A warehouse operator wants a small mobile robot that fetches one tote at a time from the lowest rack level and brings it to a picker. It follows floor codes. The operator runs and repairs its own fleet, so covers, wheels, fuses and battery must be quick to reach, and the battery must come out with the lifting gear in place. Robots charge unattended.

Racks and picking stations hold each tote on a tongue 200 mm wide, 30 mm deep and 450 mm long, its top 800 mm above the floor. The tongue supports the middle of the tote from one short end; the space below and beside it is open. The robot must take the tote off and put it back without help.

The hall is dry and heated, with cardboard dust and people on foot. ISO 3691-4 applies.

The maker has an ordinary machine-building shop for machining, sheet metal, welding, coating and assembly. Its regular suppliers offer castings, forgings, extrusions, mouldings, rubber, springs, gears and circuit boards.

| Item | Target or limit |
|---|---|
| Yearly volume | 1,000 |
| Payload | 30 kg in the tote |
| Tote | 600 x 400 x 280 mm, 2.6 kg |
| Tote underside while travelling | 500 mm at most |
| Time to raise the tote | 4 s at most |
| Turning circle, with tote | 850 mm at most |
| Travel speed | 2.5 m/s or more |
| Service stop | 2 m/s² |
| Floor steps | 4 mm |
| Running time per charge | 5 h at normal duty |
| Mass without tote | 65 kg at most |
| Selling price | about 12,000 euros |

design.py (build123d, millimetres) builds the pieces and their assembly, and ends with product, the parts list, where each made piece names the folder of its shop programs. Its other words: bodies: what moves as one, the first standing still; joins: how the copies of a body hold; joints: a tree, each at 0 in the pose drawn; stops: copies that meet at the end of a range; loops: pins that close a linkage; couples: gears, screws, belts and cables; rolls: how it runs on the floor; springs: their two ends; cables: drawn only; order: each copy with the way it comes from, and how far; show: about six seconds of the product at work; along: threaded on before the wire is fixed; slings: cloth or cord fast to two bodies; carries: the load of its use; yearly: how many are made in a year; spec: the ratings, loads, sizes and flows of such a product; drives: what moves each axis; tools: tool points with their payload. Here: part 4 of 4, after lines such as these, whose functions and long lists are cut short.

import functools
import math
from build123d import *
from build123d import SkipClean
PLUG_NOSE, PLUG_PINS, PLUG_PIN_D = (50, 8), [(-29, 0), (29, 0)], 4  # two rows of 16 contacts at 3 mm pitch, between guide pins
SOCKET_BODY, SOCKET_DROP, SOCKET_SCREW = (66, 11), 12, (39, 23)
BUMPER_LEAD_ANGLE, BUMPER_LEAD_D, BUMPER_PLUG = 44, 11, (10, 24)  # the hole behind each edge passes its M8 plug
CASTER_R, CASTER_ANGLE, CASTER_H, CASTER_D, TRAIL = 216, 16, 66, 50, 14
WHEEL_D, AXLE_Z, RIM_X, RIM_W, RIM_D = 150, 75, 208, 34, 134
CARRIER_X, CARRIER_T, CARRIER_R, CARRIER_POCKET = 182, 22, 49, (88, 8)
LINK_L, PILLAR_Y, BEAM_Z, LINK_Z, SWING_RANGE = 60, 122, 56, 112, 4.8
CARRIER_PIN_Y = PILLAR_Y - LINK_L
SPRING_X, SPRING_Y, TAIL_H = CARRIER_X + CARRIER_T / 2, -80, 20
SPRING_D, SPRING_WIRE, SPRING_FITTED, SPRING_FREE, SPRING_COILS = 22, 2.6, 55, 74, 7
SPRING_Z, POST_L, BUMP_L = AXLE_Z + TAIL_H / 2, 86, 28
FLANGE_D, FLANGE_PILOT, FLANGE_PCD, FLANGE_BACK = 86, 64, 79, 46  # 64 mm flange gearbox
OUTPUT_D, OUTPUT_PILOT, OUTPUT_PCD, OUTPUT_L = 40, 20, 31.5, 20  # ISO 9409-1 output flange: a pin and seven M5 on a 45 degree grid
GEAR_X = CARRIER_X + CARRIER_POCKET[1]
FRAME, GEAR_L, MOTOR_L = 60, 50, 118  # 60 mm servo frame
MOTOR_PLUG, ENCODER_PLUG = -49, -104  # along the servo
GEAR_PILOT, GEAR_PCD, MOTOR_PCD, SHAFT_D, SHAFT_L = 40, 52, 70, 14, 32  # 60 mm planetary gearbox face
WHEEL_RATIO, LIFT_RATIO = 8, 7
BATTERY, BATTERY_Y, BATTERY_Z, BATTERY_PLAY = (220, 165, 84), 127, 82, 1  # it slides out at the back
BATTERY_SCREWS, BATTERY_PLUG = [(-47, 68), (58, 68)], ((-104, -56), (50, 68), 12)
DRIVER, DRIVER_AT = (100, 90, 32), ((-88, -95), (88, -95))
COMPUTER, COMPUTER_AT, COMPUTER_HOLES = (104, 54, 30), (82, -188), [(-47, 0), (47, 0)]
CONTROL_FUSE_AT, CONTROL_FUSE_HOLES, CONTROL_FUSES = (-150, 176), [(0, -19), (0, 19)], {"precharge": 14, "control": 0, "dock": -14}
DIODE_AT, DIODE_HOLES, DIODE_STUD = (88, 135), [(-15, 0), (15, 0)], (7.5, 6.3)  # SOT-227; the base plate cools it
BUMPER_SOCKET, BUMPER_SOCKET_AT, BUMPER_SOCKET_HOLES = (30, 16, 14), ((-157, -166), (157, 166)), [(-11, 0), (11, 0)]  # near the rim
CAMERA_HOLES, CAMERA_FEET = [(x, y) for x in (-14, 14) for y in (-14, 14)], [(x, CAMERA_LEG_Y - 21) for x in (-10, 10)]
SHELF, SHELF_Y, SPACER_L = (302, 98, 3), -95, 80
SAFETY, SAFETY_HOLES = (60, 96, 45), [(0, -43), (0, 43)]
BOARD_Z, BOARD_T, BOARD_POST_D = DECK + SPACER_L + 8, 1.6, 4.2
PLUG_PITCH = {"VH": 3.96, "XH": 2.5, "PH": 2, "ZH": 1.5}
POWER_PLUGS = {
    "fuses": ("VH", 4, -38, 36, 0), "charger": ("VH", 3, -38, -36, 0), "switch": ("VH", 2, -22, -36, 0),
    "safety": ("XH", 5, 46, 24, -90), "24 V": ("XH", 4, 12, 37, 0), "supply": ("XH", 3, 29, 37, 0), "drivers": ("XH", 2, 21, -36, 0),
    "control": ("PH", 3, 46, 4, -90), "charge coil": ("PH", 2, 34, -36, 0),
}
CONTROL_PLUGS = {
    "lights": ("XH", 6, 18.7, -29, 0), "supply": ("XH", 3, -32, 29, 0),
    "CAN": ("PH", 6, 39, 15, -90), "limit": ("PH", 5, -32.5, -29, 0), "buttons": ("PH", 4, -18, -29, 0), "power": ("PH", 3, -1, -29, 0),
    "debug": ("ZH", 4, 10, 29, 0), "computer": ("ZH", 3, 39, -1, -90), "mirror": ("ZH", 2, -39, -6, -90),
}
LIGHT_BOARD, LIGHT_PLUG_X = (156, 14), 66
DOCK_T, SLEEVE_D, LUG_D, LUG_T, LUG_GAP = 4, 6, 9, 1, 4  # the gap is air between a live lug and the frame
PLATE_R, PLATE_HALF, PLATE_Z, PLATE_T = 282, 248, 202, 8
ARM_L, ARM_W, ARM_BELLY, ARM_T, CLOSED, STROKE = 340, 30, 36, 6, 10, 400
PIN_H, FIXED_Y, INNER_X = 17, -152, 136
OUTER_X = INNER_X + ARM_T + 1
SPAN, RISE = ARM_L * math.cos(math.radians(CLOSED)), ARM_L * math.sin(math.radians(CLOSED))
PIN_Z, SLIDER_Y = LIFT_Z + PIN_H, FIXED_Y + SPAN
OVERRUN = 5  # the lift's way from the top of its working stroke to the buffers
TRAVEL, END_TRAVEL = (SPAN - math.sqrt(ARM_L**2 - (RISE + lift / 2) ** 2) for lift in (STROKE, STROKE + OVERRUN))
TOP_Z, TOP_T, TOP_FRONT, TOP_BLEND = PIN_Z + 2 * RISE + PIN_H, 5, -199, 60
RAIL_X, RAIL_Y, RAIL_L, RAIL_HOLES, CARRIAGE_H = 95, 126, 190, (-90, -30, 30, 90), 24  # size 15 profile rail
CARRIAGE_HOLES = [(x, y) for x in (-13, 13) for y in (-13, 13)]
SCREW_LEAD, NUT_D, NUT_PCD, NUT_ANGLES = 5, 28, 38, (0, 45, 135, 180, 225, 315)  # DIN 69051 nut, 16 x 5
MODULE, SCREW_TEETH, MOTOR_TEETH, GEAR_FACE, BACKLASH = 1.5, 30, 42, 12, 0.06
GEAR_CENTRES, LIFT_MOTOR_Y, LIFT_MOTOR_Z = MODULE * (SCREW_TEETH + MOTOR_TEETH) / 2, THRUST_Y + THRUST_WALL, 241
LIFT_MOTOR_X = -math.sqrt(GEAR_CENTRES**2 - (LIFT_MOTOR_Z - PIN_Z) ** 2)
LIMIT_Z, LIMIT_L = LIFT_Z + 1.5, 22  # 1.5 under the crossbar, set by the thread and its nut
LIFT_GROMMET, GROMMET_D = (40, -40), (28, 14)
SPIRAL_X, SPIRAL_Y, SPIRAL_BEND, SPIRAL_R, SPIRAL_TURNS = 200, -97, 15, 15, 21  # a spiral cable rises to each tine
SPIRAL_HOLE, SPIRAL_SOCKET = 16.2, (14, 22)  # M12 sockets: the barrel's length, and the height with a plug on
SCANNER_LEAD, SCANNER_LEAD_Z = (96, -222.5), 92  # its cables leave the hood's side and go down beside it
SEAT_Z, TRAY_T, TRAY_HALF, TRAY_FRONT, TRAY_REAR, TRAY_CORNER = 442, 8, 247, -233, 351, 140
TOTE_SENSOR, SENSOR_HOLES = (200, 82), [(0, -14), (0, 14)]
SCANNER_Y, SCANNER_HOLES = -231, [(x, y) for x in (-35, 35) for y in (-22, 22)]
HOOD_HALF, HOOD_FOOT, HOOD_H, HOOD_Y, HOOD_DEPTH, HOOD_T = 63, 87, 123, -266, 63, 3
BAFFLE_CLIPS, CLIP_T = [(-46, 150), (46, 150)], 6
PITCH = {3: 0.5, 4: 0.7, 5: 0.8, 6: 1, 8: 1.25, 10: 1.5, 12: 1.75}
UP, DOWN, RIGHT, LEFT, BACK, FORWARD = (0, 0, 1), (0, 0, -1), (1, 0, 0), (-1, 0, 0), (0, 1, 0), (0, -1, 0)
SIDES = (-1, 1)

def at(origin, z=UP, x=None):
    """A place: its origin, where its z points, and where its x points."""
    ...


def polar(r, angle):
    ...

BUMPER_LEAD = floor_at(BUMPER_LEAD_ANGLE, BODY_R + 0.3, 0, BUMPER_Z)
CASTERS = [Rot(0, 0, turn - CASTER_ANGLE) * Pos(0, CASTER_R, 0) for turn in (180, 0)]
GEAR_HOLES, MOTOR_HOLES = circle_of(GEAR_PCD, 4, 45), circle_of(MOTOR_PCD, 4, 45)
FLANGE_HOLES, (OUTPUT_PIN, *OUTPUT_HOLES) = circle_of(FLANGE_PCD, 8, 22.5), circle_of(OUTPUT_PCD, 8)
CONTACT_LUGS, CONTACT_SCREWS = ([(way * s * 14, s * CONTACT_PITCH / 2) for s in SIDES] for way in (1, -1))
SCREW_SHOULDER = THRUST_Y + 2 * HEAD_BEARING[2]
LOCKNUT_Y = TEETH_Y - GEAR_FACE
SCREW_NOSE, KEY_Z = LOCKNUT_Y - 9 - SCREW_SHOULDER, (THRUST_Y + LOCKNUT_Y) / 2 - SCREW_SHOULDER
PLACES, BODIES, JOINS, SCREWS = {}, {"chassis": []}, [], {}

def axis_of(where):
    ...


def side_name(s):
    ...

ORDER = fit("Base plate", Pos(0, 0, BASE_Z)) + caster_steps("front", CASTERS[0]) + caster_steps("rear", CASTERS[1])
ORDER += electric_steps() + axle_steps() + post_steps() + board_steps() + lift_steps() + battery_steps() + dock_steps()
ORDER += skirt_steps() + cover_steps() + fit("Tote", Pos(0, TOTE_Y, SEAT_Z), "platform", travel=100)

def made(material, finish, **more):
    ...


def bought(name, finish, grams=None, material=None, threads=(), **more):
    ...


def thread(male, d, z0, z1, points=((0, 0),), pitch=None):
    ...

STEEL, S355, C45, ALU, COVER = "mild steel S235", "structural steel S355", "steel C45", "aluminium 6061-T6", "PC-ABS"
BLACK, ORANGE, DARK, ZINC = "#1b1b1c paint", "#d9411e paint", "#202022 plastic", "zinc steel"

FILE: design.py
MADE = {
    **{name: made(STEEL, BLACK) for name in ("Base plate", "Scanner hood", "Scanner face", "Mast plate", "Scanner baffle", "Bellows clamp")},
    **{name: made(STEEL, ZINC) for name in ("Caster bridge", "Camera bracket")},
    **{name: made(S355, ZINC) for name in ("Foot arm", "Inner arm", "Head arm", "Torque link", "Bearing cap")},
    **{name: made(C45, ZINC) for name in ("Spring post", "Rest post", "Pivot bracket")},
    **{name: made("alloy steel 42CrMo4", "blackened steel") for name in ("Left head rail", "Right head rail", "Pivot pin", "Swing pin")},
    **{name: made("case-hardening steel 16MnCr5", "blackened steel") for name in ("Screw gear", "Motor gear")},
    **{name: made(ALU, "aluminium") for name in ("Left wheel carrier", "Right wheel carrier", "Swing beam", "Pillar", "Spring cap", "Drive hub", "Wheel rim", "Cover post", "Panel post", "Standoff")},
    **{name: made(ALU, "aluminium") for name in ("Tie bar", "Crossbar", "Thrust block", "Tail block", "Stop block", "Charge bar", "Charge bracket")},
    **{name: made(ALU, BLACK) for name in ("Lower plate", "Top plate", "Left tray tine", "Right tray tine", "Edge backing", "Tray post", "Mast", "Stop arm")},
    **{name: made("aluminium 5052-H32", "aluminium") for name in ("Electronics tray", "Battery cradle")},
    **{name: made(COVER, ORANGE) for name in ("Front shell", "Rear shell")},
    **{name: made(COVER, DARK) for name in ("Front panel", "Front skirt", "Rear skirt")},
    **{name: made("FR4", "green plastic") for name in ("Power board", "Control board", "Light board")},
    "Wheel disc": made(ALU, "#cfcdc8 paint"),
    "Tread": made("TPU", "#4a4a4c rubber"),
    "Suspension spring": made("spring steel", "steel"),
    "Grip strip": made("rubber NBR", "black rubber"),
    "Charge block": made("acetal (POM)", DARK),
    "Charge contact": made("copper", "copper"),
    "Tote guide": made("acetal (POM)", DARK),
    "Light lens": made("PC", "#5ff0c0 plastic"),
    "Charge lens": made("acrylic", "#5ff0a0 plastic"),
}


def gearmotor(name, gearbox, grams, holes, output_holes, encoder):
    servo = f"brushless servo motor 60 mm 48 V 400 W 3000 rpm 1.27 N m with {encoder} encoder and 24 V brake 1.5 N m"
    return {
        f"{name} gearbox": bought(gearbox, "aluminium", grams[0], threads=holes),
        f"{name} gearbox output": bought(gearbox, "steel", grams[1], threads=output_holes),
        f"{name} gearbox input": bought(gearbox, "steel", 90),
        f"{name} servo": bought(servo, BLACK, 1250),
        f"{name} servo rotor": bought(servo, "steel", 300),
    }


def motor_threads(length):
    return thread(False, 5, -length, 12 - length, MOTOR_HOLES)


def panel_unit(name, finish, grams, d):  # barrel and nut are drawn 0.1 under the thread's size
    return bought(name, finish, grams, threads=thread(True, d, 0, -14, pitch=1))


CASTER, RAIL, BALL_SCREW, ROLLER = "twin-wheel swivel castor 50 mm, 80 kg", "profile rail guide size 15 (EGH15CA)", "ball screw 16 x 5, C7, ends machined", "track roller KR19"
DRAWER = "2 x 16 cavities at 3 mm pitch, 60 V 5 A; a coaxial insert takes six"
SCANNER = "safety laser scanner 24 V 6 W, 270 degrees, 8 field sets, Ethernet"
WHEEL_GEARBOX = f"planetary wheel gearbox 64 mm {WHEEL_RATIO}:1, flange output on its own bearings (2300 N radial), sealed, 40 N m"
LIFT_GEARBOX = f"planetary gearbox 60 mm {LIFT_RATIO}:1, sealed, 25 N m"
BOUGHT = {
    **{name: {"bought": size} for name, size in SCREWS.items()},
    **gearmotor("Wheel", WHEEL_GEARBOX, (800, 350), motor_threads(FLANGE_BACK), thread(False, 5, OUTPUT_L, OUTPUT_L - 10, OUTPUT_HOLES), "sin/cos safety"),
    **gearmotor("Lift", LIFT_GEARBOX, (600, 190), thread(False, 5, 0, -11, GEAR_HOLES) + motor_threads(GEAR_L), thread(False, 5, SHAFT_L, SHAFT_L - 12), "multi-turn absolute"),
    "Caster plate": bought(CASTER, ZINC, 90),
    "Caster fork": bought(CASTER, BLACK, 120),
    "Caster wheels": bought(CASTER, "black rubber", 90),  # the two wheels and their axle as one
    **{f"Head bearing {part} ring": bought("sealed angular contact ball bearing 7201-B 12x32x10, for pairing", "steel", 18) for part in ("inner", "outer")},
    **{f"Tail bearing {part} ring": {"bought": "BEARING 6000"} for part in ("inner", "outer")},
    "Tail circlip": bought("circlip DIN 471 10x1", "blackened steel", flexible=True),
    "Pivot bush": bought("PTFE-lined flanged bush 18x20x7", "bronze"),
    "Swing bush": bought("PTFE-lined flanged bush ISO 3547 20x23x21.5, flange 30x1.5", "bronze"),
    "Thrust washer": bought("bronze thrust washer 18x26x1.5", "bronze"),
    "Swing washer": bought("bronze thrust washer 20x28x1.5", "bronze"),
    "Pivot nut": bought("flange nut DIN 6923 M8", ZINC, threads=thread(False, 8, 0, 8)),
    "Roller nut": {"bought": "ISO7040 M8"},
    "Switch nut": {"bought": "ISO4035 M8x1"},
    "Clinch nut": {"bought": "CLINCH M6"},
    "Shaft end washer": bought("steel washer 5.3x20x2", ZINC),
    "Roller spacer": bought("steel spacer 8.4x16x5", ZINC),
    "Parallel key": bought("parallel key DIN 6885 A 4x4x14", "steel"),
    "Contact sleeve": bought("brass spacer 4.2x6x15", "brass"),
    "Ring lug": bought("ring terminal M4, 6 mm2", "copper"),  # its crimp barrel is left out
    "Spiral cable socket": panel_unit("M12 panel socket, 8 poles, of a spiral cable 8 x 0.14 mm2, with its plug", DARK, 30, 15.9),
    "Cover plug": bought(f"blind-mate drawer plug with guide pins, {DRAWER}", DARK, 20),
    "Cover socket": bought(f"blind-mate drawer socket, floating, {DRAWER}", DARK, 35),
    "Bumper plug": bought("M8 plug, 4 poles, moulded on the safety edge's lead", DARK, 6, threads=thread(True, 8, 0, -6, pitch=1)),
    "Bumper socket": bought("M8 socket, 4 poles, in a screw-down block", DARK, 12, threads=thread(False, 8, BUMPER_SOCKET[2], BUMPER_SOCKET[2] - 8, pitch=1)),
    "Loom clip": bought("cable tie mount with M4 insert", DARK, 2, threads=thread(False, 4, 0, CLIP_T)),
    "Washer screw": bought("cap screw M5x12 with captive washer, thread lock", ZINC, threads=thread(True, 5, 0, -11)),
    "Dowel": {"bought": "ISO2338 6x16"},
    "Hub dowel": {"bought": "ISO2338 5x14"},
    "Board standoff": {"bought": "STANDOFF M3x8"},
    "Spacer": bought("hexagon spacer M4 x 80, male-female", "brass", threads=thread(True, 4, 0, -5) + thread(False, 4, SPACER_L, SPACER_L - 10)),
    "Bump stop": bought("polyurethane spring sleeve 15x10x28", "#c8a040 rubber", material="TPU"),
    "Buffer": bought("polyurethane buffer 20x8 with M6 stud", "#c8a040 rubber", 9, threads=thread(True, 6, 0, -10)),
    **{f"{name} grommet": bought(f"grommet for a {GROMMET_D[k]} mm hole in {t} mm plate", "black rubber", material="rubber") for name, k, t in (("Lift", 0, PLATE_T), ("Hood", 1, HOOD_T))},
    "Rail": bought(RAIL, "steel", 240),
    "Carriage": bought(RAIL, "steel", 150, threads=thread(False, 4, CARRIAGE_H, CARRIAGE_H - 6, CARRIAGE_HOLES)),

    "Ball screw": bought(BALL_SCREW, "steel", 560, threads=thread(True, 12, LOCKNUT_Y + 1.5 - SCREW_SHOULDER, SCREW_NOSE, pitch=1)),
    "Ball nut": bought(BALL_SCREW, "steel", 180),
    "Locknut": bought("self-locking bearing locknut GUK M12x1", "blackened steel", threads=thread(False, 12, 0, 7.6, pitch=1)),
    "Roller stud": bought(ROLLER, "steel", threads=thread(True, 8, 20, 10)),
    "Roller": bought(ROLLER, "steel"),
    "Limit switch": bought("inductive limit switch M8x1 24 V, 3 mm on all metals", "steel", 6, threads=thread(True, 8, 0, 2 - LIMIT_L, pitch=1)),
    "Bellows": bought("lift-table bellows, coated polyester, 28 folds", "#151516 fabric", 900, "fabric"),
    "Battery": bought("lithium-ion battery 51.8 V 12 Ah with BMS protection, thermistor and CAN", "#2a2c30 plastic", 5000, threads=[{"male": False, "d": 5, "pitch": PITCH[5], "from": [BATTERY[0] / 2, y, z], "to": [BATTERY[0] / 2 - 10, y, z]} for y, z in BATTERY_SCREWS]),
    "Wheel driver": bought("two-axis servo driver 48 V (80 V most) 2 x 30 A peak, CAN, two-channel STO and brake outputs, brake chopper at 61 V", BLACK, 420),
    "Lift driver": bought("servo driver 48 V (80 V most) 30 A peak, CAN, two-channel STO and brake output", BLACK, 350),
    "Computer": bought("fanless computer 24 V 12 W with Wi-Fi", "aluminium", 260),
    "Contactor": bought("DC contactor 80 V 50 A, 24 V coil, with mirror contact", DARK, 130),
    "Charge diode": bought("rectifier diode module SOT-227 1200 V 60 A, insulated base", DARK, 30),
    "Safety controller": bought("programmable safety controller 24 V 4 W, PL e, 20 safe inputs, 8 safe outputs, speed monitor for two encoders, CAN", "#d8c820 plastic", 250),
    "Brake resistor": bought("aluminium-housed brake resistor 6.8 ohm 50 W", "aluminium", 45),
    "Fuse holder": bought("fuse 40 A 70 V in a MIDI holder", DARK, 45),
    "Control fuse holder": bought("three blade fuses 80 V in a holder: 1 A, 5 A, 3 A", DARK, 45),
    "Speaker": bought("speaker 8 ohm 3 W", DARK, 40),
    "Antenna": bought("adhesive Wi-Fi antenna 2.4 and 5 GHz", DARK, 4),
    "Ring light": bought("LED ring light 24 V 3 W with window", "white plastic", 45),
    "Code camera": bought("wide-angle code-reading camera 24 V 3 W", BLACK, 110, threads=thread(False, 3, 0, -6, CAMERA_HOLES)),
    "Scanner": bought(SCANNER, "#d8c820 plastic", 600, threads=thread(False, 5, 0, 10, SCANNER_HOLES)),
    "Scanner window": bought(SCANNER, "#101012 plastic", 150),
    "Tote sensor": bought("photoelectric sensor 24 V", DARK, 35, threads=thread(False, 4, 0, -9, SENSOR_HOLES)),
    **{f"{end} bumper edge": bought("pressure-sensitive safety edge 12 x 8, four-wire, cut to length", "#2c2c2e rubber", 60, "rubber EPDM") for end in ("Front", "Rear")},
    **{f"{side} tray safety edge": bought("pressure-sensitive safety edge 15 x 9 with mounting tab, four-wire, cut to length", "#2c2c2e rubber", 85, "rubber EPDM") for side in ("Left", "Right")},
    "Edge cap": bought("safety edge end terminal", "steel", 3),
    "Stop button": panel_unit("emergency stop button 22 mm, 2 NC, 24 V 2 A", "#d02028 plastic", 45, 21.9),
    "Stop plate": bought("emergency stop legend plate 22 mm", "#e0b818 plastic", 2),
    "Power button": panel_unit("ring-lit power switch 19 mm 60 V 3 A", "#b8ccff plastic", 20, 18.9),
    **{f"{name} button": panel_unit(f"lit push button 16 mm 24 V, {name.lower()}", f"{colour} plastic", 12, 15.9) for name, colour in (("Blue", "#1668c0"), ("Red", "#c81c28"), ("Green", "#50f070"))},
    "Key switch": panel_unit("key switch 16 mm 24 V (brake release)", "steel", 20, 15.9),
    "Service port": panel_unit("USB panel socket 16 mm with cap", DARK, 12, 15.9),
    "Charger socket": panel_unit("charger panel socket 16 mm with cap, 60 V 3 A", DARK, 12, 15.9),
    "Network socket": panel_unit("RJ45 panel socket 22 mm", "#38383a plastic", 18, 21.9),
    **{f"Panel nut M{d}": bought(f"panel nut M{d}x1", "steel", 3, threads=thread(False, d - 0.1, 0, 3, pitch=1)) for d in (16, 19, 22)},
    "Tote": bought("Euro tote 600 x 400 x 280", "#56585b plastic", 2600, "PP", prop=True),
}


def hinge(name, on_body, point, axis=RIGHT, **more):
    return {"name": name, "type": "hinge", "on": on_body, "moves": name, "at": point, "axis": axis, **more}


def loop(a, b, x, y, z):
    return {"between": [a, b], "at": [x, y, z], "axis": RIGHT}


MID_Y = FIXED_Y + SPAN / 2
JOINTS = [
    {"name": "lift", "type": "slide", "on": "chassis", "moves": "platform", "at": [0, 0, TOP_Z], "axis": UP, "range": [0, STROKE + OVERRUN]},
    {"name": "crossbar", "type": "slide", "on": "chassis", "moves": "crossbar", "at": [0, SLIDER_Y, PIN_Z], "axis": FORWARD, "range": [0, END_TRAVEL]},
    hinge("lower inner arms", "crossbar", [0, SLIDER_Y, PIN_Z]),
    hinge("upper inner arms", "platform", [0, FIXED_Y, PIN_Z + 2 * RISE]),
    hinge("screw", "chassis", [0, 0, PIN_Z], BACK),
    hinge("motor gear", "chassis", [LIFT_MOTOR_X, LIFT_MOTOR_Y, LIFT_MOTOR_Z], BACK),
    hinge("lift rotor", "chassis", [LIFT_MOTOR_X, LIFT_MOTOR_Y + GEAR_L, LIFT_MOTOR_Z], BACK),
    hinge("swing beam", "chassis", [0, PILLAR_Y, BEAM_Z], range=[-SWING_RANGE, SWING_RANGE]),
]
LOOPS, SPRINGS, STOPS = [], [], []
COUPLES = [
    {"follows": "screw", "drive": "crossbar", "ratio": 360 / SCREW_LEAD, "between": ["Ball screw-1", "Ball nut-1"], "unit": True},
    {"follows": "motor gear", "drive": "screw", "ratio": -SCREW_TEETH / MOTOR_TEETH, "between": ["Motor gear-1", "Screw gear-1"]},
    {"follows": "lift rotor", "drive": "motor gear", "ratio": LIFT_RATIO, "between": ["Lift gearbox input-1", "Lift gearbox output-1"], "unit": True},
]
# The servo drives the screw, and the scissor's ratio changes: the force is that when closed, the speed that at full height
DRIVES = [{"joint": "lift", "by": ["Lift servo-1", "Lift servo rotor-1"], "rated": 560, "peak": 1000, "speed": 85, "brake": True}]
for k, s in enumerate(SIDES, 1):
    side = side_name(s)
    carrier = f"{side} carrier"
    JOINTS += [
        hinge(carrier, "swing beam", [s * CARRIER_X, CARRIER_PIN_Y, BEAM_Z], range=[-SWING_RANGE, SWING_RANGE]),
        hinge(f"{side} link", "chassis", [s * CARRIER_X, PILLAR_Y, LINK_Z], range=[-SWING_RANGE, SWING_RANGE]),
        hinge(f"{side} wheel", carrier, [s * (RIM_X + RIM_W / 2), 0, AXLE_Z]),
        hinge(f"{side} rotor", carrier, [s * (GEAR_X - FLANGE_BACK), 0, AXLE_Z]),
        hinge(f"{side} foot arm", "chassis", [s * OUTER_X, FIXED_Y, PIN_Z]),
        hinge(f"{side} head arm", "lower inner arms", [s * OUTER_X, FIXED_Y, PIN_Z + RISE]),
        hinge(f"{side} roller", f"{side} head arm", [s * INNER_X, SLIDER_Y, PIN_Z + 2 * RISE]),
    ]
    LOOPS += [
        loop(f"{side} link", carrier, s * CARRIER_X, CARRIER_PIN_Y, LINK_Z),
        loop(f"{side} foot arm", "lower inner arms", s * OUTER_X, MID_Y, PIN_Z + RISE / 2),
        loop(f"{side} foot arm", "upper inner arms", s * OUTER_X, SLIDER_Y, PIN_Z + RISE),
        loop(f"{side} head arm", "upper inner arms", s * OUTER_X, MID_Y, PIN_Z + 1.5 * RISE),
    ]
    COUPLES.append({"follows": f"{side} rotor", "drive": f"{side} wheel", "ratio": WHEEL_RATIO, "between": [f"Wheel gearbox input-{k}", f"Wheel gearbox output-{k}"], "unit": True})
    DRIVES.append({"joint": f"{side} wheel", "by": [f"Wheel servo-{k}", f"Wheel servo rotor-{k}"], "rated": 9.6, "peak": 19, "speed": 2250, "brake": True})
    SPRINGS.append({"copy": f"Suspension spring-{k}", "from": [carrier, [s * SPRING_X, SPRING_Y, SPRING_Z]], "to": ["chassis", [s * SPRING_X, SPRING_Y, SPRING_Z + SPRING_FITTED]]})
    for joint, turn in (("swing beam", SWING_RANGE), (f"{side} link", SWING_RANGE), (carrier, -SWING_RANGE)):
        STOPS += [{"joint": joint, "at": way * turn, "between": [f"{side.title()} wheel carrier-1", f"Bump stop-{k + 2 * (way < 0)}"]} for way in SIDES]
for end, caster in zip(("front", "rear"), CASTERS):
    x, y, _ = caster.position
    JOINTS += [hinge(f"{end} caster fork", "chassis", [x, y, CASTER_H - 8], UP), hinge(f"{end} caster wheels", f"{end} caster fork", [x, y + TRAIL, CASTER_D / 2])]
STOPS += [{"joint": "lift", "at": 0, "between": ["Top plate-1", f"Buffer-{k}"]} for k in (3, 4)]
STOPS += [{"joint": "crossbar", "at": END_TRAVEL, "between": ["Crossbar-1", f"Buffer-{k}"]} for k in (1, 2)]


# ---- Cables
# A cable with several cores ends on one pin of its plug; plugs, lugs and the ties of the looms are left out
def terminal(copy, point, way):
    """Where a cable leaves a copy, and which way, both given in the piece's own coordinates."""
    piece, number = copy.rsplit("-", 1)
    return next(body for body, members in BODIES.items() if copy in members), PLACES[piece][int(number) - 1] * at(point, way)


def pin(board, plug, k=0):
    series, _, x, y, turn = {"Power board": POWER_PLUGS, "Control board": CONTROL_PLUGS}[board][plug]
    dx, dy = polar(k * PLUG_PITCH[series], turn)
    return terminal(f"{board}-1", (x + dx, y + dy, BOARD_T), UP)


def safe(row, k, x=0):
    """One of the five plugs in each of the safety controller's three rows."""
    return terminal("Safety controller-1", (20 * row + x, 14 * k, SAFETY[2]), UP)


def lug(copy, stud, way):
    """A cable lug on a stud, pointing along way."""
    return terminal(copy, Vector(stud) + Vector(way) * 4, way)


def stud(k, s, way=UP):
    return lug(f"Contactor-{k}", (9 * s, 26, 16), way)


def coil(k, x=0):
    """The plug of a contactor's coil and mirror contact."""
    return terminal(f"Contactor-{k}", (x, -22, 28), FORWARD)


def diode(s, row, way):
    """The anode's terminals are at s = 1, the cathode's at -1."""
    return lug("Charge diode-1", (s * DIODE_STUD[0], row * DIODE_STUD[1], 12), way)


def main_fuse(s, way=UP):
    return lug("Fuse holder-1", (13 * s, 0, 19), way)


def fuse(name, s):
    return terminal("Control fuse holder-1", (CONTROL_FUSES[name], 9 * s, 30), UP)


def power_plug(driver, x):
    return terminal(f"{driver} driver-1", (x, 33, DRIVER[2] + 3), BACK)


def signal_plug(driver, x):
    return terminal(f"{driver} driver-1", (x, -33, DRIVER[2] + 2.5), FORWARD)


def port(x, y):
    """A socket on one of the computer's long sides, or with y = 0 on one of its ends."""
    return terminal("Computer-1", (x, y * COMPUTER[1] / 2, 15), (0, y, 0) if y else (x / abs(x), 0, 0))


def tail(copy, depth, x=0):
    return terminal(copy, (x, 0, -depth), DOWN)


def socket(servo, z, way=UP):
    return terminal(servo, (0, 42, z), BACK) if way == UP else terminal(servo, (11, 36, z), way)


def lamp(k, x):
    return terminal(f"Light board-{k}", (LIGHT_PLUG_X + x, 0, 0), DOWN)


def dock(s):
    return terminal("Charge block-1", (*CONTACT_LUGS[s > 0], -2.2 - LUG_T), DOWN)


def bumper(end):
    return terminal(f"{end} bumper edge-1", BUMPER_LEAD.position, axis_of(BUMPER_LEAD * Rot(180, 0, 0)))


def bumper_socket(k):
    return terminal(f"Bumper socket-{k}", (0, BUMPER_SOCKET[1] / 2 * (1 if k == 1 else -1), 6), BACK if k == 1 else FORWARD)


def bumper_plug(k):
    return terminal(f"Bumper plug-{k}", (0, 0, BUMPER_PLUG[1]), UP)


def pole(k):
    """The battery plug's leads, downward: plus, three of minus, the small minus and CAN."""
    (left, _), (low, _), out = BATTERY_PLUG
    return terminal("Battery-1", (left + 4 + 8 * k, (BATTERY[1] + out) / 2, low), DOWN)


def cover_plug(k, x):
    return terminal(f"Cover plug-{k}", (x, PLUG_NOSE[1] / 2 * (-1 if k == 1 else 1), 5), FORWARD if k == 1 else BACK)


def cover_socket(k, x, y=0):
    return terminal(f"Cover socket-{k}", (x, y, SOCKET_SCREW[1] + 7), UP)


def spiral_plug(k, x=0):
    return terminal(f"Spiral cable socket-{k}", (x, 0, SPIRAL_SOCKET[1]), UP)


def scanner_lead(dz):
    return terminal("Scanner-1", (42, SCANNER_LEAD[1] - SCANNER_Y, SCANNER_LEAD_Z + dz), RIGHT)


def cable(d, colour, start, out, corners, back, end):
    """Runs out from a terminal, round the corners in bends of 3.3 d, and back into the other terminal."""
    points = [start[1].position, (start[1] * Pos(0, 0, out)).position, *map(Vector, corners), (end[1] * Pos(0, 0, back)).position, end[1].position]
    points = [p for p, q in zip(points, points[1:] + [None]) if q is None or (p - q).length > 1]
    ways = [(b - a).normalized() for a, b in zip(points, points[1:])]
    through = [(points[0], ways[0])]
    for point, a, b in zip(points[1:], ways, ways[1:]):
        if (reach := 3.3 * d * math.tan(math.radians(a.get_angle(b)) / 2)) > 0.3:
            through += [(point - a * reach, a), (point + b * reach, b)]
    through.append((points[-1], ways[-1]))
    bodies = [start[0]] * (len(through) - 3) + [end[0]] * 3
    return {"d": d, "finish": f"{colour} rubber", "through": [[body, list(point), list(way)] for body, (point, way) in zip(bodies[-len(through):], through)]}


def spiral(s):
    """A spiral cable inside the bellows, from a socket in the lower plate to one in the top plate. It stretches to five times its coil.
    Four of its eight cores serve the tine's safety edge, three its tote sensor."""
    low, high = PLATE_Z + SPIRAL_SOCKET[0], TOP_Z + TOP_T - SPIRAL_SOCKET[0]
    count = 4 * SPIRAL_TURNS
    through = [([s * SPIRAL_X, SPIRAL_Y + SPIRAL_BEND, low], UP)]
    for k in range(count + 1):
        (x, y), rise = polar(1, -90 * k), (high - low - 2 * SPIRAL_BEND) / count
        through.append(([s * (SPIRAL_X + SPIRAL_R * (x - 1)), SPIRAL_Y + SPIRAL_R * y, low + SPIRAL_BEND + k * rise], [s * y, -x, rise / (SPIRAL_R * math.pi / 2)]))
    through.append(([s * SPIRAL_X, SPIRAL_Y - SPIRAL_BEND, high], UP))
    return {"d": 5, "finish": "black rubber", "through": [["chassis" if k < len(through) / 2 else "platform", point, way] for k, (point, way) in enumerate(through)]}


def tine_leads(k, s):
    sensor, edge = terminal(f"Tote sensor-{k}", (-3, -20 * s, -12), (0, -s, 0)), terminal(f"Edge cap-{k}", (0, 0, 8), UP)
    return cable(3, "black", sensor, 172, [], 32, spiral_plug(k + 2, -3 * s)), cable(2, "black", edge, 8, [(s * 231, -249, 424), (s * 203, -165, 416)], 20, spiral_plug(k + 2, 3 * s))


# Rails:  51.8 V (58.8 V full) from the battery through its 40 A fuse and contactors 1 and 2 in series to the drivers (6 mm2 wire; they limit
#         their joint draw to 35 A). The wheel driver's chopper holds this bus under 61 V with the brake resistor (550 W for a stop of 1.5 s).
#         Behind a 5 A fuse and the power switch the power board makes 24 V, 1.7 A for the electronics, 24 V, 1.7 A for drivers' logic, brakes
#         and coils, and 5 V, 1 A. It keeps the bus precharged through a lead with a 1 A fuse at the bus end.
# Wheel motors, their brakes and encoders: the wheel driver's outer plugs. Lift motor, brake and encoder: the lift driver, through the lift grommet.
#         The key switch closes the wheel driver's brake release input.
# Safety controller, each input in two channels: both stop buttons, both bumper edges, both tray edges (through the spiral cables), the scanner's
#         OSSDs, the wheel encoders' signals from the driver, and "lift down" from limit switches 1 and 3. If these two disagree, the lift counts
#         as raised until the fault is mended. The other four of its 20 inputs read the tote sensors, the blue reset button and the mirror contacts.
#         It selects the scanner's field set by speed and direction, and allows 0.3 m/s at most with the lift raised. In reverse and in the short
#         docking field, where the edges guard, it allows 0.1 m/s: 2 mm to trip an edge, 2 mm in 20 ms and 2.5 mm of ramp lie within their 8 and 9 mm.
#         The scanner's warning field slows the robot through the computer.
#         A trip is a monitored stop: the servos ramp down at 2 m/s2, then both STO channels of each driver open and the brakes close.
#         Stop buttons and edges also drop contactors 1 and 2, each on an output of its own, with their mirror contacts read back in series, and
#         stay latched until the reset button is pressed.
# Upper limit switch, red and green buttons, contactor 3's mirror contact: the control board's inputs; light bars: its outputs.
#         Drivers, safety controller and battery: its CAN port.
# Camera, scanner data, network and service sockets, speaker and antennas: the computer.
# Charging: the dock's 12 A pass the diode, then contactor 3. The battery can't feed the contacts back through the diode, so they are live only from
#         a dock. Its voltage is sensed ahead of the diode, and contactor 3 is closed only while it is there. It also runs the power board, through
#         a 3 A fuse, so a robot with a flat battery wakes on the dock; away from it, a 2 A charger plugs into the front panel.
CABLES = [
    # Motors with their brakes, and encoders
    cable(6, "orange", power_plug("Wheel", -32), 18, [(-120, -29, 138)], 21, socket("Wheel servo-1", MOTOR_PLUG)),
    cable(6, "orange", power_plug("Wheel", 32), 15, [(-19, -24, 117)], 26, socket("Wheel servo-2", MOTOR_PLUG)),
    cable(6, "orange", power_plug("Lift", -32), 22, [(44, -40, 188), (44, -40, 277)], 3, socket("Lift servo-1", MOTOR_PLUG, RIGHT)),
    cable(4, "green", signal_plug("Lift", -38), 12, [(77, -153, 118), (35, -38, 186), (35, -38, 260)], 7, socket("Lift servo-1", ENCODER_PLUG, RIGHT)),
    cable(4, "green", signal_plug("Wheel", -38), 15, [(-107, -143, 79), (-69, -48, 107)], 25, socket("Wheel servo-1", ENCODER_PLUG)),
    cable(4, "green", signal_plug("Wheel", 38), 14, [(-50, -143, 92), (-26, -45, 109)], 27, socket("Wheel servo-2", ENCODER_PLUG)),
    # Battery, main fuse, contactors, drivers and brake resistor
    cable(5, "red", pole(0), 4, [], 4, main_fuse(-1)),
    cable(5, "red", main_fuse(1, RIGHT), 9, [], 43, stud(1, 1, BACK)),
    cable(5, "red", stud(1, -1), 18, [], 18, stud(2, 1)),
    cable(5, "red", stud(2, -1, LEFT), 19, [(-117, -6, 136)], 11, power_plug("Wheel", -9)),
    cable(5, "black", pole(1), 33, [(-138, 210, 88), (-108, -15, 122)], 11, power_plug("Wheel", -2)),
    cable(5, "red", stud(2, -1), 10, [(-139, 164, 84), (-139, 87, 84), (-24, 37, 55), (-9, -26, 67)], 15, power_plug("Lift", -4)),
    cable(5, "black", pole(2), 18, [(-57, 216, 114), (-19, 216, 170), (55, 4, 170)], 12, power_plug("Lift", 4)),
    cable(4, "white", power_plug("Wheel", 8), 20, [], 30, terminal("Brake resistor-1", (-10, 15, 9), BACK)),
    # Charging
    cable(5, "red", dock(1), 9, [(-11, 194, 50)], 13, diode(1, 1, BACK)),
    cable(5, "red", diode(-1, 1, LEFT), 6, [], 6, stud(3, 1, RIGHT)),
    cable(5, "red", stud(3, -1), 17, [], 19, main_fuse(1)),
    cable(5, "black", dock(-1), 26, [(-58, 223, 111)], 13, pole(3)),
    # Thin wires start behind a fuse of their own
    cable(5, "red", main_fuse(1, FORWARD), 17, [(-131, 203, 80)], 18, fuse("control", 1)),
    cable(5, "red", stud(2, -1, BACK), 40, [(-116, 210, 83)], 21, fuse("precharge", 1)),
    cable(5, "red", diode(1, -1, UP), 19, [(27, 172, 60)], 19, fuse("dock", 1)),
    cable(3, "red", fuse("control", -1), 9, [], 21, pin("Power board", "fuses")),
    cable(3, "black", pole(4), 6, [(-86, 230, 106), (-120, 207, 106)], 21, pin("Power board", "fuses", 1)),
    cable(3, "red", fuse("dock", -1), 9, [], 30, pin("Power board", "fuses", 2)),
    cable(3, "red", fuse("precharge", -1), 8, [(-126, 40, 143)], 21, pin("Power board", "fuses", 3)),
    # Safety controller
    cable(4, "yellow", safe(-1, 2), 21, [(-125, 54, 115), (-117, 104, 82)], 15, coil(2)),
    cable(4, "yellow", safe(0, 2), 19, [(-136, 60, 126), (-136, 116, 82)], 17, coil(1)),
    cable(4, "yellow", safe(-1, -1), 23, [(-63, -153, 148)], 13, signal_plug("Wheel", 7)),
    cable(4, "yellow", safe(1, -1), 24, [(78, -151, 143)], 13, signal_plug("Lift", -7)),
    cable(4, "green", safe(-1, -2), 14, [(-44, -143, 173)], 23, signal_plug("Wheel", 28)),
    cable(4, "black", scanner_lead(-2), 50, [(92, -222.5, 198), (92, -130, 198)], 11, safe(1, 0)),
    cable(4, "yellow", safe(0, -2), 23, [(27, -143, 164)], 69, cover_socket(1, 20, 2)),
    cable(4, "yellow", safe(0, 1), 19, [], 3, cover_socket(2, 18)),
    cable(3, "yellow", safe(0, -1), 15, [(-85, -150, 137)], 11, bumper_socket(1)),
    cable(3, "yellow", safe(0, 0), 12, [(140, 31, 172), (146, 146, 100)], 11, bumper_socket(2)),
    cable(3, "yellow", bumper_plug(1), 8, [(-168, -177, 82)], 7, bumper("Front")),
    cable(3, "yellow", bumper_plug(2), 8, [(168, 177, 82)], 7, bumper("Rear")),
    cable(3, "grey", safe(1, 2, 3), 11, [], 11, tail("Limit switch-1", LIMIT_L)),
    cable(3, "grey", safe(1, 2, -3), 10, [], 10, tail("Limit switch-3", LIMIT_L)),
    cable(5, "black", safe(-1, 0), 19, [(-167, -77, 161)], 15, spiral_plug(1)),
    cable(5, "black", safe(1, 1), 20, [(185, -77, 162)], 12, spiral_plug(2)),
    # 24 V and 5 V
    cable(3, "black", pin("Power board", "safety", 1), 50, [], 12, safe(-1, 1)),
    cable(3, "black", pin("Power board", "drivers"), 21, [(-75, -150, 130)], 10, signal_plug("Wheel", -8)),
    cable(3, "black", signal_plug("Wheel", -4), 17, [], 13, signal_plug("Lift", -2)),
    cable(3, "grey", pin("Power board", "charge coil"), 21, [(-116, 43, 150), (-116, 117, 78)], 12, coil(3)),
    cable(3, "black", pin("Power board", "24 V"), 21, [(-51, -32, 117)], 6, port(-36, 1)),
    cable(3, "black", pin("Power board", "24 V", 2), 21, [(-12, 32, 117)], 12, terminal("Code camera-1", (-12, 20, -12), BACK)),
    cable(2, "black", terminal("Code camera-1", (0, 20, -24), BACK), 6, [], 3, terminal("Ring light-1", (0, 45, 2), UP)),
    cable(3, "black", pin("Power board", "supply", 1), 21, [(14, -48, 143)], 18, pin("Control board", "supply", 1)),
    cable(3, "red", pin("Power board", "switch"), 11, [(-20, -200, 125)], 3, cover_socket(1, 10, 2)),
    cable(3, "red", pin("Power board", "charger"), 21, [(-40, -165, 125)], 8, cover_socket(1, -20, -2)),
    # Control board
    cable(3, "grey", pin("Power board", "control", 1), 34, [(-3, -109, 174)], 18, pin("Control board", "power", 1)),
    cable(3, "grey", pin("Control board", "computer", 1), 18, [(112, -146, 127)], 11, port(30, 1)),
    cable(3, "purple", pin("Control board", "CAN"), 18, [], 15, safe(1, -2)),
    cable(3, "purple", safe(1, -2), 20, [(78, -155, 135)], 9, signal_plug("Lift", 3)),
    cable(3, "purple", signal_plug("Lift", 8), 17, [(-81, -145, 62)], 4, signal_plug("Wheel", 3)),
    cable(3, "purple", pin("Control board", "CAN", 3), 44, [(-5, 209, 173), (-46, 226, 118)], 9, pole(5)),
    cable(3, "grey", pin("Control board", "limit", 1), 18, [], 20, tail("Limit switch-2", LIMIT_L)),
    cable(3, "grey", pin("Control board", "mirror"), 18, [(118, 43, 150), (118, 112, 76)], 11, coil(3, 8)),
    cable(3, "grey", pin("Control board", "buttons", 1), 11, [], 4, cover_socket(1, 0, 2)),
    cable(2, "red", pin("Control board", "lights"), 15, [], 3, cover_socket(1, -8, 2)),
    cable(2, "black", pin("Control board", "lights", 1), 15, [], 7, cover_socket(1, -12, -2)),
    cable(2, "red", pin("Control board", "lights", 2), 15, [(61, 54, 172)], 3, cover_socket(2, -22, 2)),
    cable(2, "black", pin("Control board", "lights", 3), 15, [(69, 51, 169)], 3, cover_socket(2, -22, -2)),
    cable(2, "red", pin("Control board", "lights", 4), 15, [(73, -2, 185)], 3, cover_socket(2, -14, 2)),
    cable(2, "black", pin("Control board", "lights", 5), 17, [(77, 11, 181)], 3, cover_socket(2, -14, -2)),
    cable(2, "grey", signal_plug("Wheel", 0), 5, [(-57, -185, 115)], 4, cover_socket(1, 16, -2)),
    # Computer
    cable(4, "blue", port(-42, 0), 15, [(22, 35, 69)], 15, terminal("Code camera-1", (12, 20, -12), BACK)),
    cable(4, "black", scanner_lead(2), 58, [(100, -222.5, 198), (100, -130, 198), (104, -116, 189)], 18, port(42, 0)),
    cable(4, "blue", port(10, 1), 19, [(82, -161, 110)], 6, cover_socket(1, -20, 2)),
    cable(3, "black", port(-30, -1), 13, [(78, -215, 116)], 13, cover_socket(1, -4, -2)),
    cable(2, "black", port(-20, 1), 6, [], 11, terminal("Speaker-1", (0, 18, 12), BACK)),
    cable(2, "black", port(-10, 1), 4, [(72, -118, 75), (72, -51, 99), (40, 61, 178)], 3, cover_socket(2, 6)),
    cable(2, "black", port(0, 1), 4, [(74, -123, 71), (74, -37, 109), (43, 62, 179)], 3, cover_socket(2, -6)),
    # In the front cover
    cable(4, "yellow", cover_plug(1, 20), 14, [], 15, tail("Stop button-1", 40)),
    cable(3, "red", cover_plug(1, 12), 16, [], 9, tail("Power button-1", 28)),
    cable(3, "grey", cover_plug(1, 6), 8, [(6, -223, 99)], 9, tail("Green button-1", 28, 3)),
    cable(2, "grey", tail("Green button-1", 28, -3), 8, [], 8, tail("Red button-1", 28, 3)),
    cable(2, "grey", tail("Red button-1", 28, -3), 8, [], 8, tail("Blue button-1", 28)),
    cable(2, "grey", cover_plug(1, 2), 5, [], 19, tail("Key switch-1", 28)),
    cable(2, "red", cover_plug(1, -2), 3, [], 13, lamp(1, 1)),
    cable(2, "black", cover_plug(1, -6), 4, [], 22, lamp(1, -1)),
    cable(3, "black", cover_plug(1, -10), 9, [], 14, tail("Service port-1", 22)),
    cable(3, "red", cover_plug(1, -16), 18, [], 13, tail("Charger socket-1", 22)),
    cable(4, "blue", cover_plug(1, -22), 13, [], 17, tail("Network socket-1", 26)),
    # In the rear cover
    cable(3, "yellow", cover_plug(2, -14), 8, [(115, 238, 136)], 24, tail("Stop button-2", 40)),
    cable(2, "red", cover_plug(2, 14), 6, [], 8, lamp(2, 1)),
    cable(2, "black", cover_plug(2, 8), 11, [], 8, lamp(2, -1)),
    cable(2, "red", cover_plug(2, 2), 8, [], 8, lamp(3, 1)),
    cable(2, "black", cover_plug(2, -4), 11, [], 8, lamp(3, -1)),
    cable(2, "black", cover_plug(2, 20), 7, [(-99, 238, 164)], 35, terminal("Antenna-1", (0, 0, 2), UP)),
    cable(2, "black", cover_plug(2, -20), 6, [(42, 248, 160), (103, 229, 155)], 34, terminal("Antenna-2", (0, 0, 2), UP)),
    # Up to each tine
    *[lead for k, s in enumerate(SIDES, 1) for lead in (spiral(s), *tine_leads(k, s))],
]

product = {
    "name": "Tote-carrying warehouse mobile robot with scissor lift",
    "yearly": 1000,
    "pieces": {**{name: {"folder": name.lower().replace(" ", "_"), **piece} for name, piece in MADE.items()}, **BOUGHT},
    "bodies": BODIES,
    "joins": JOINS,
    "joints": JOINTS,
    "loops": LOOPS,
    "couples": COUPLES,
    "stops": STOPS,
    "springs": SPRINGS,
    "slings": [["Bellows-1", "chassis", "platform"]],  # it only folds; the buffer ends the stroke long before it is taut
    "drives": DRIVES,
    "rolls": {"along": FORWARD, "wheels": [["right wheel", "Tread-1"], ["left wheel", "Tread-2"], ["front caster wheels", "Caster wheels-1"], ["rear caster wheels", "Caster wheels-2"]]},
    "tools": [{"on": "Left tray tine-1", "at": [0, 0, SEAT_Z], "payload_kg": 30}],
    "carries": [{"on": ["Left tray tine-1", "Right tray tine-1"], "newtons": 300}],
    "cables": CABLES,
    "order": ORDER,
    "show": [{"move": {"roll": 400}, "seconds": 1}, {"move": {"lift": STROKE}, "seconds": 2.4}, {"light": True, "seconds": 0.3}, {"move": {"lift": 0}, "seconds": 2.4}, {"move": {"roll": 800}, "seconds": 1}],
    # The mass is an estimate: 55 kg for the robot, and the empty tote.
    "spec": {"grams": 57600, "size": [512, 703, 722], "volts": 51.8, "watts": 110, "run_hours": 5},
}
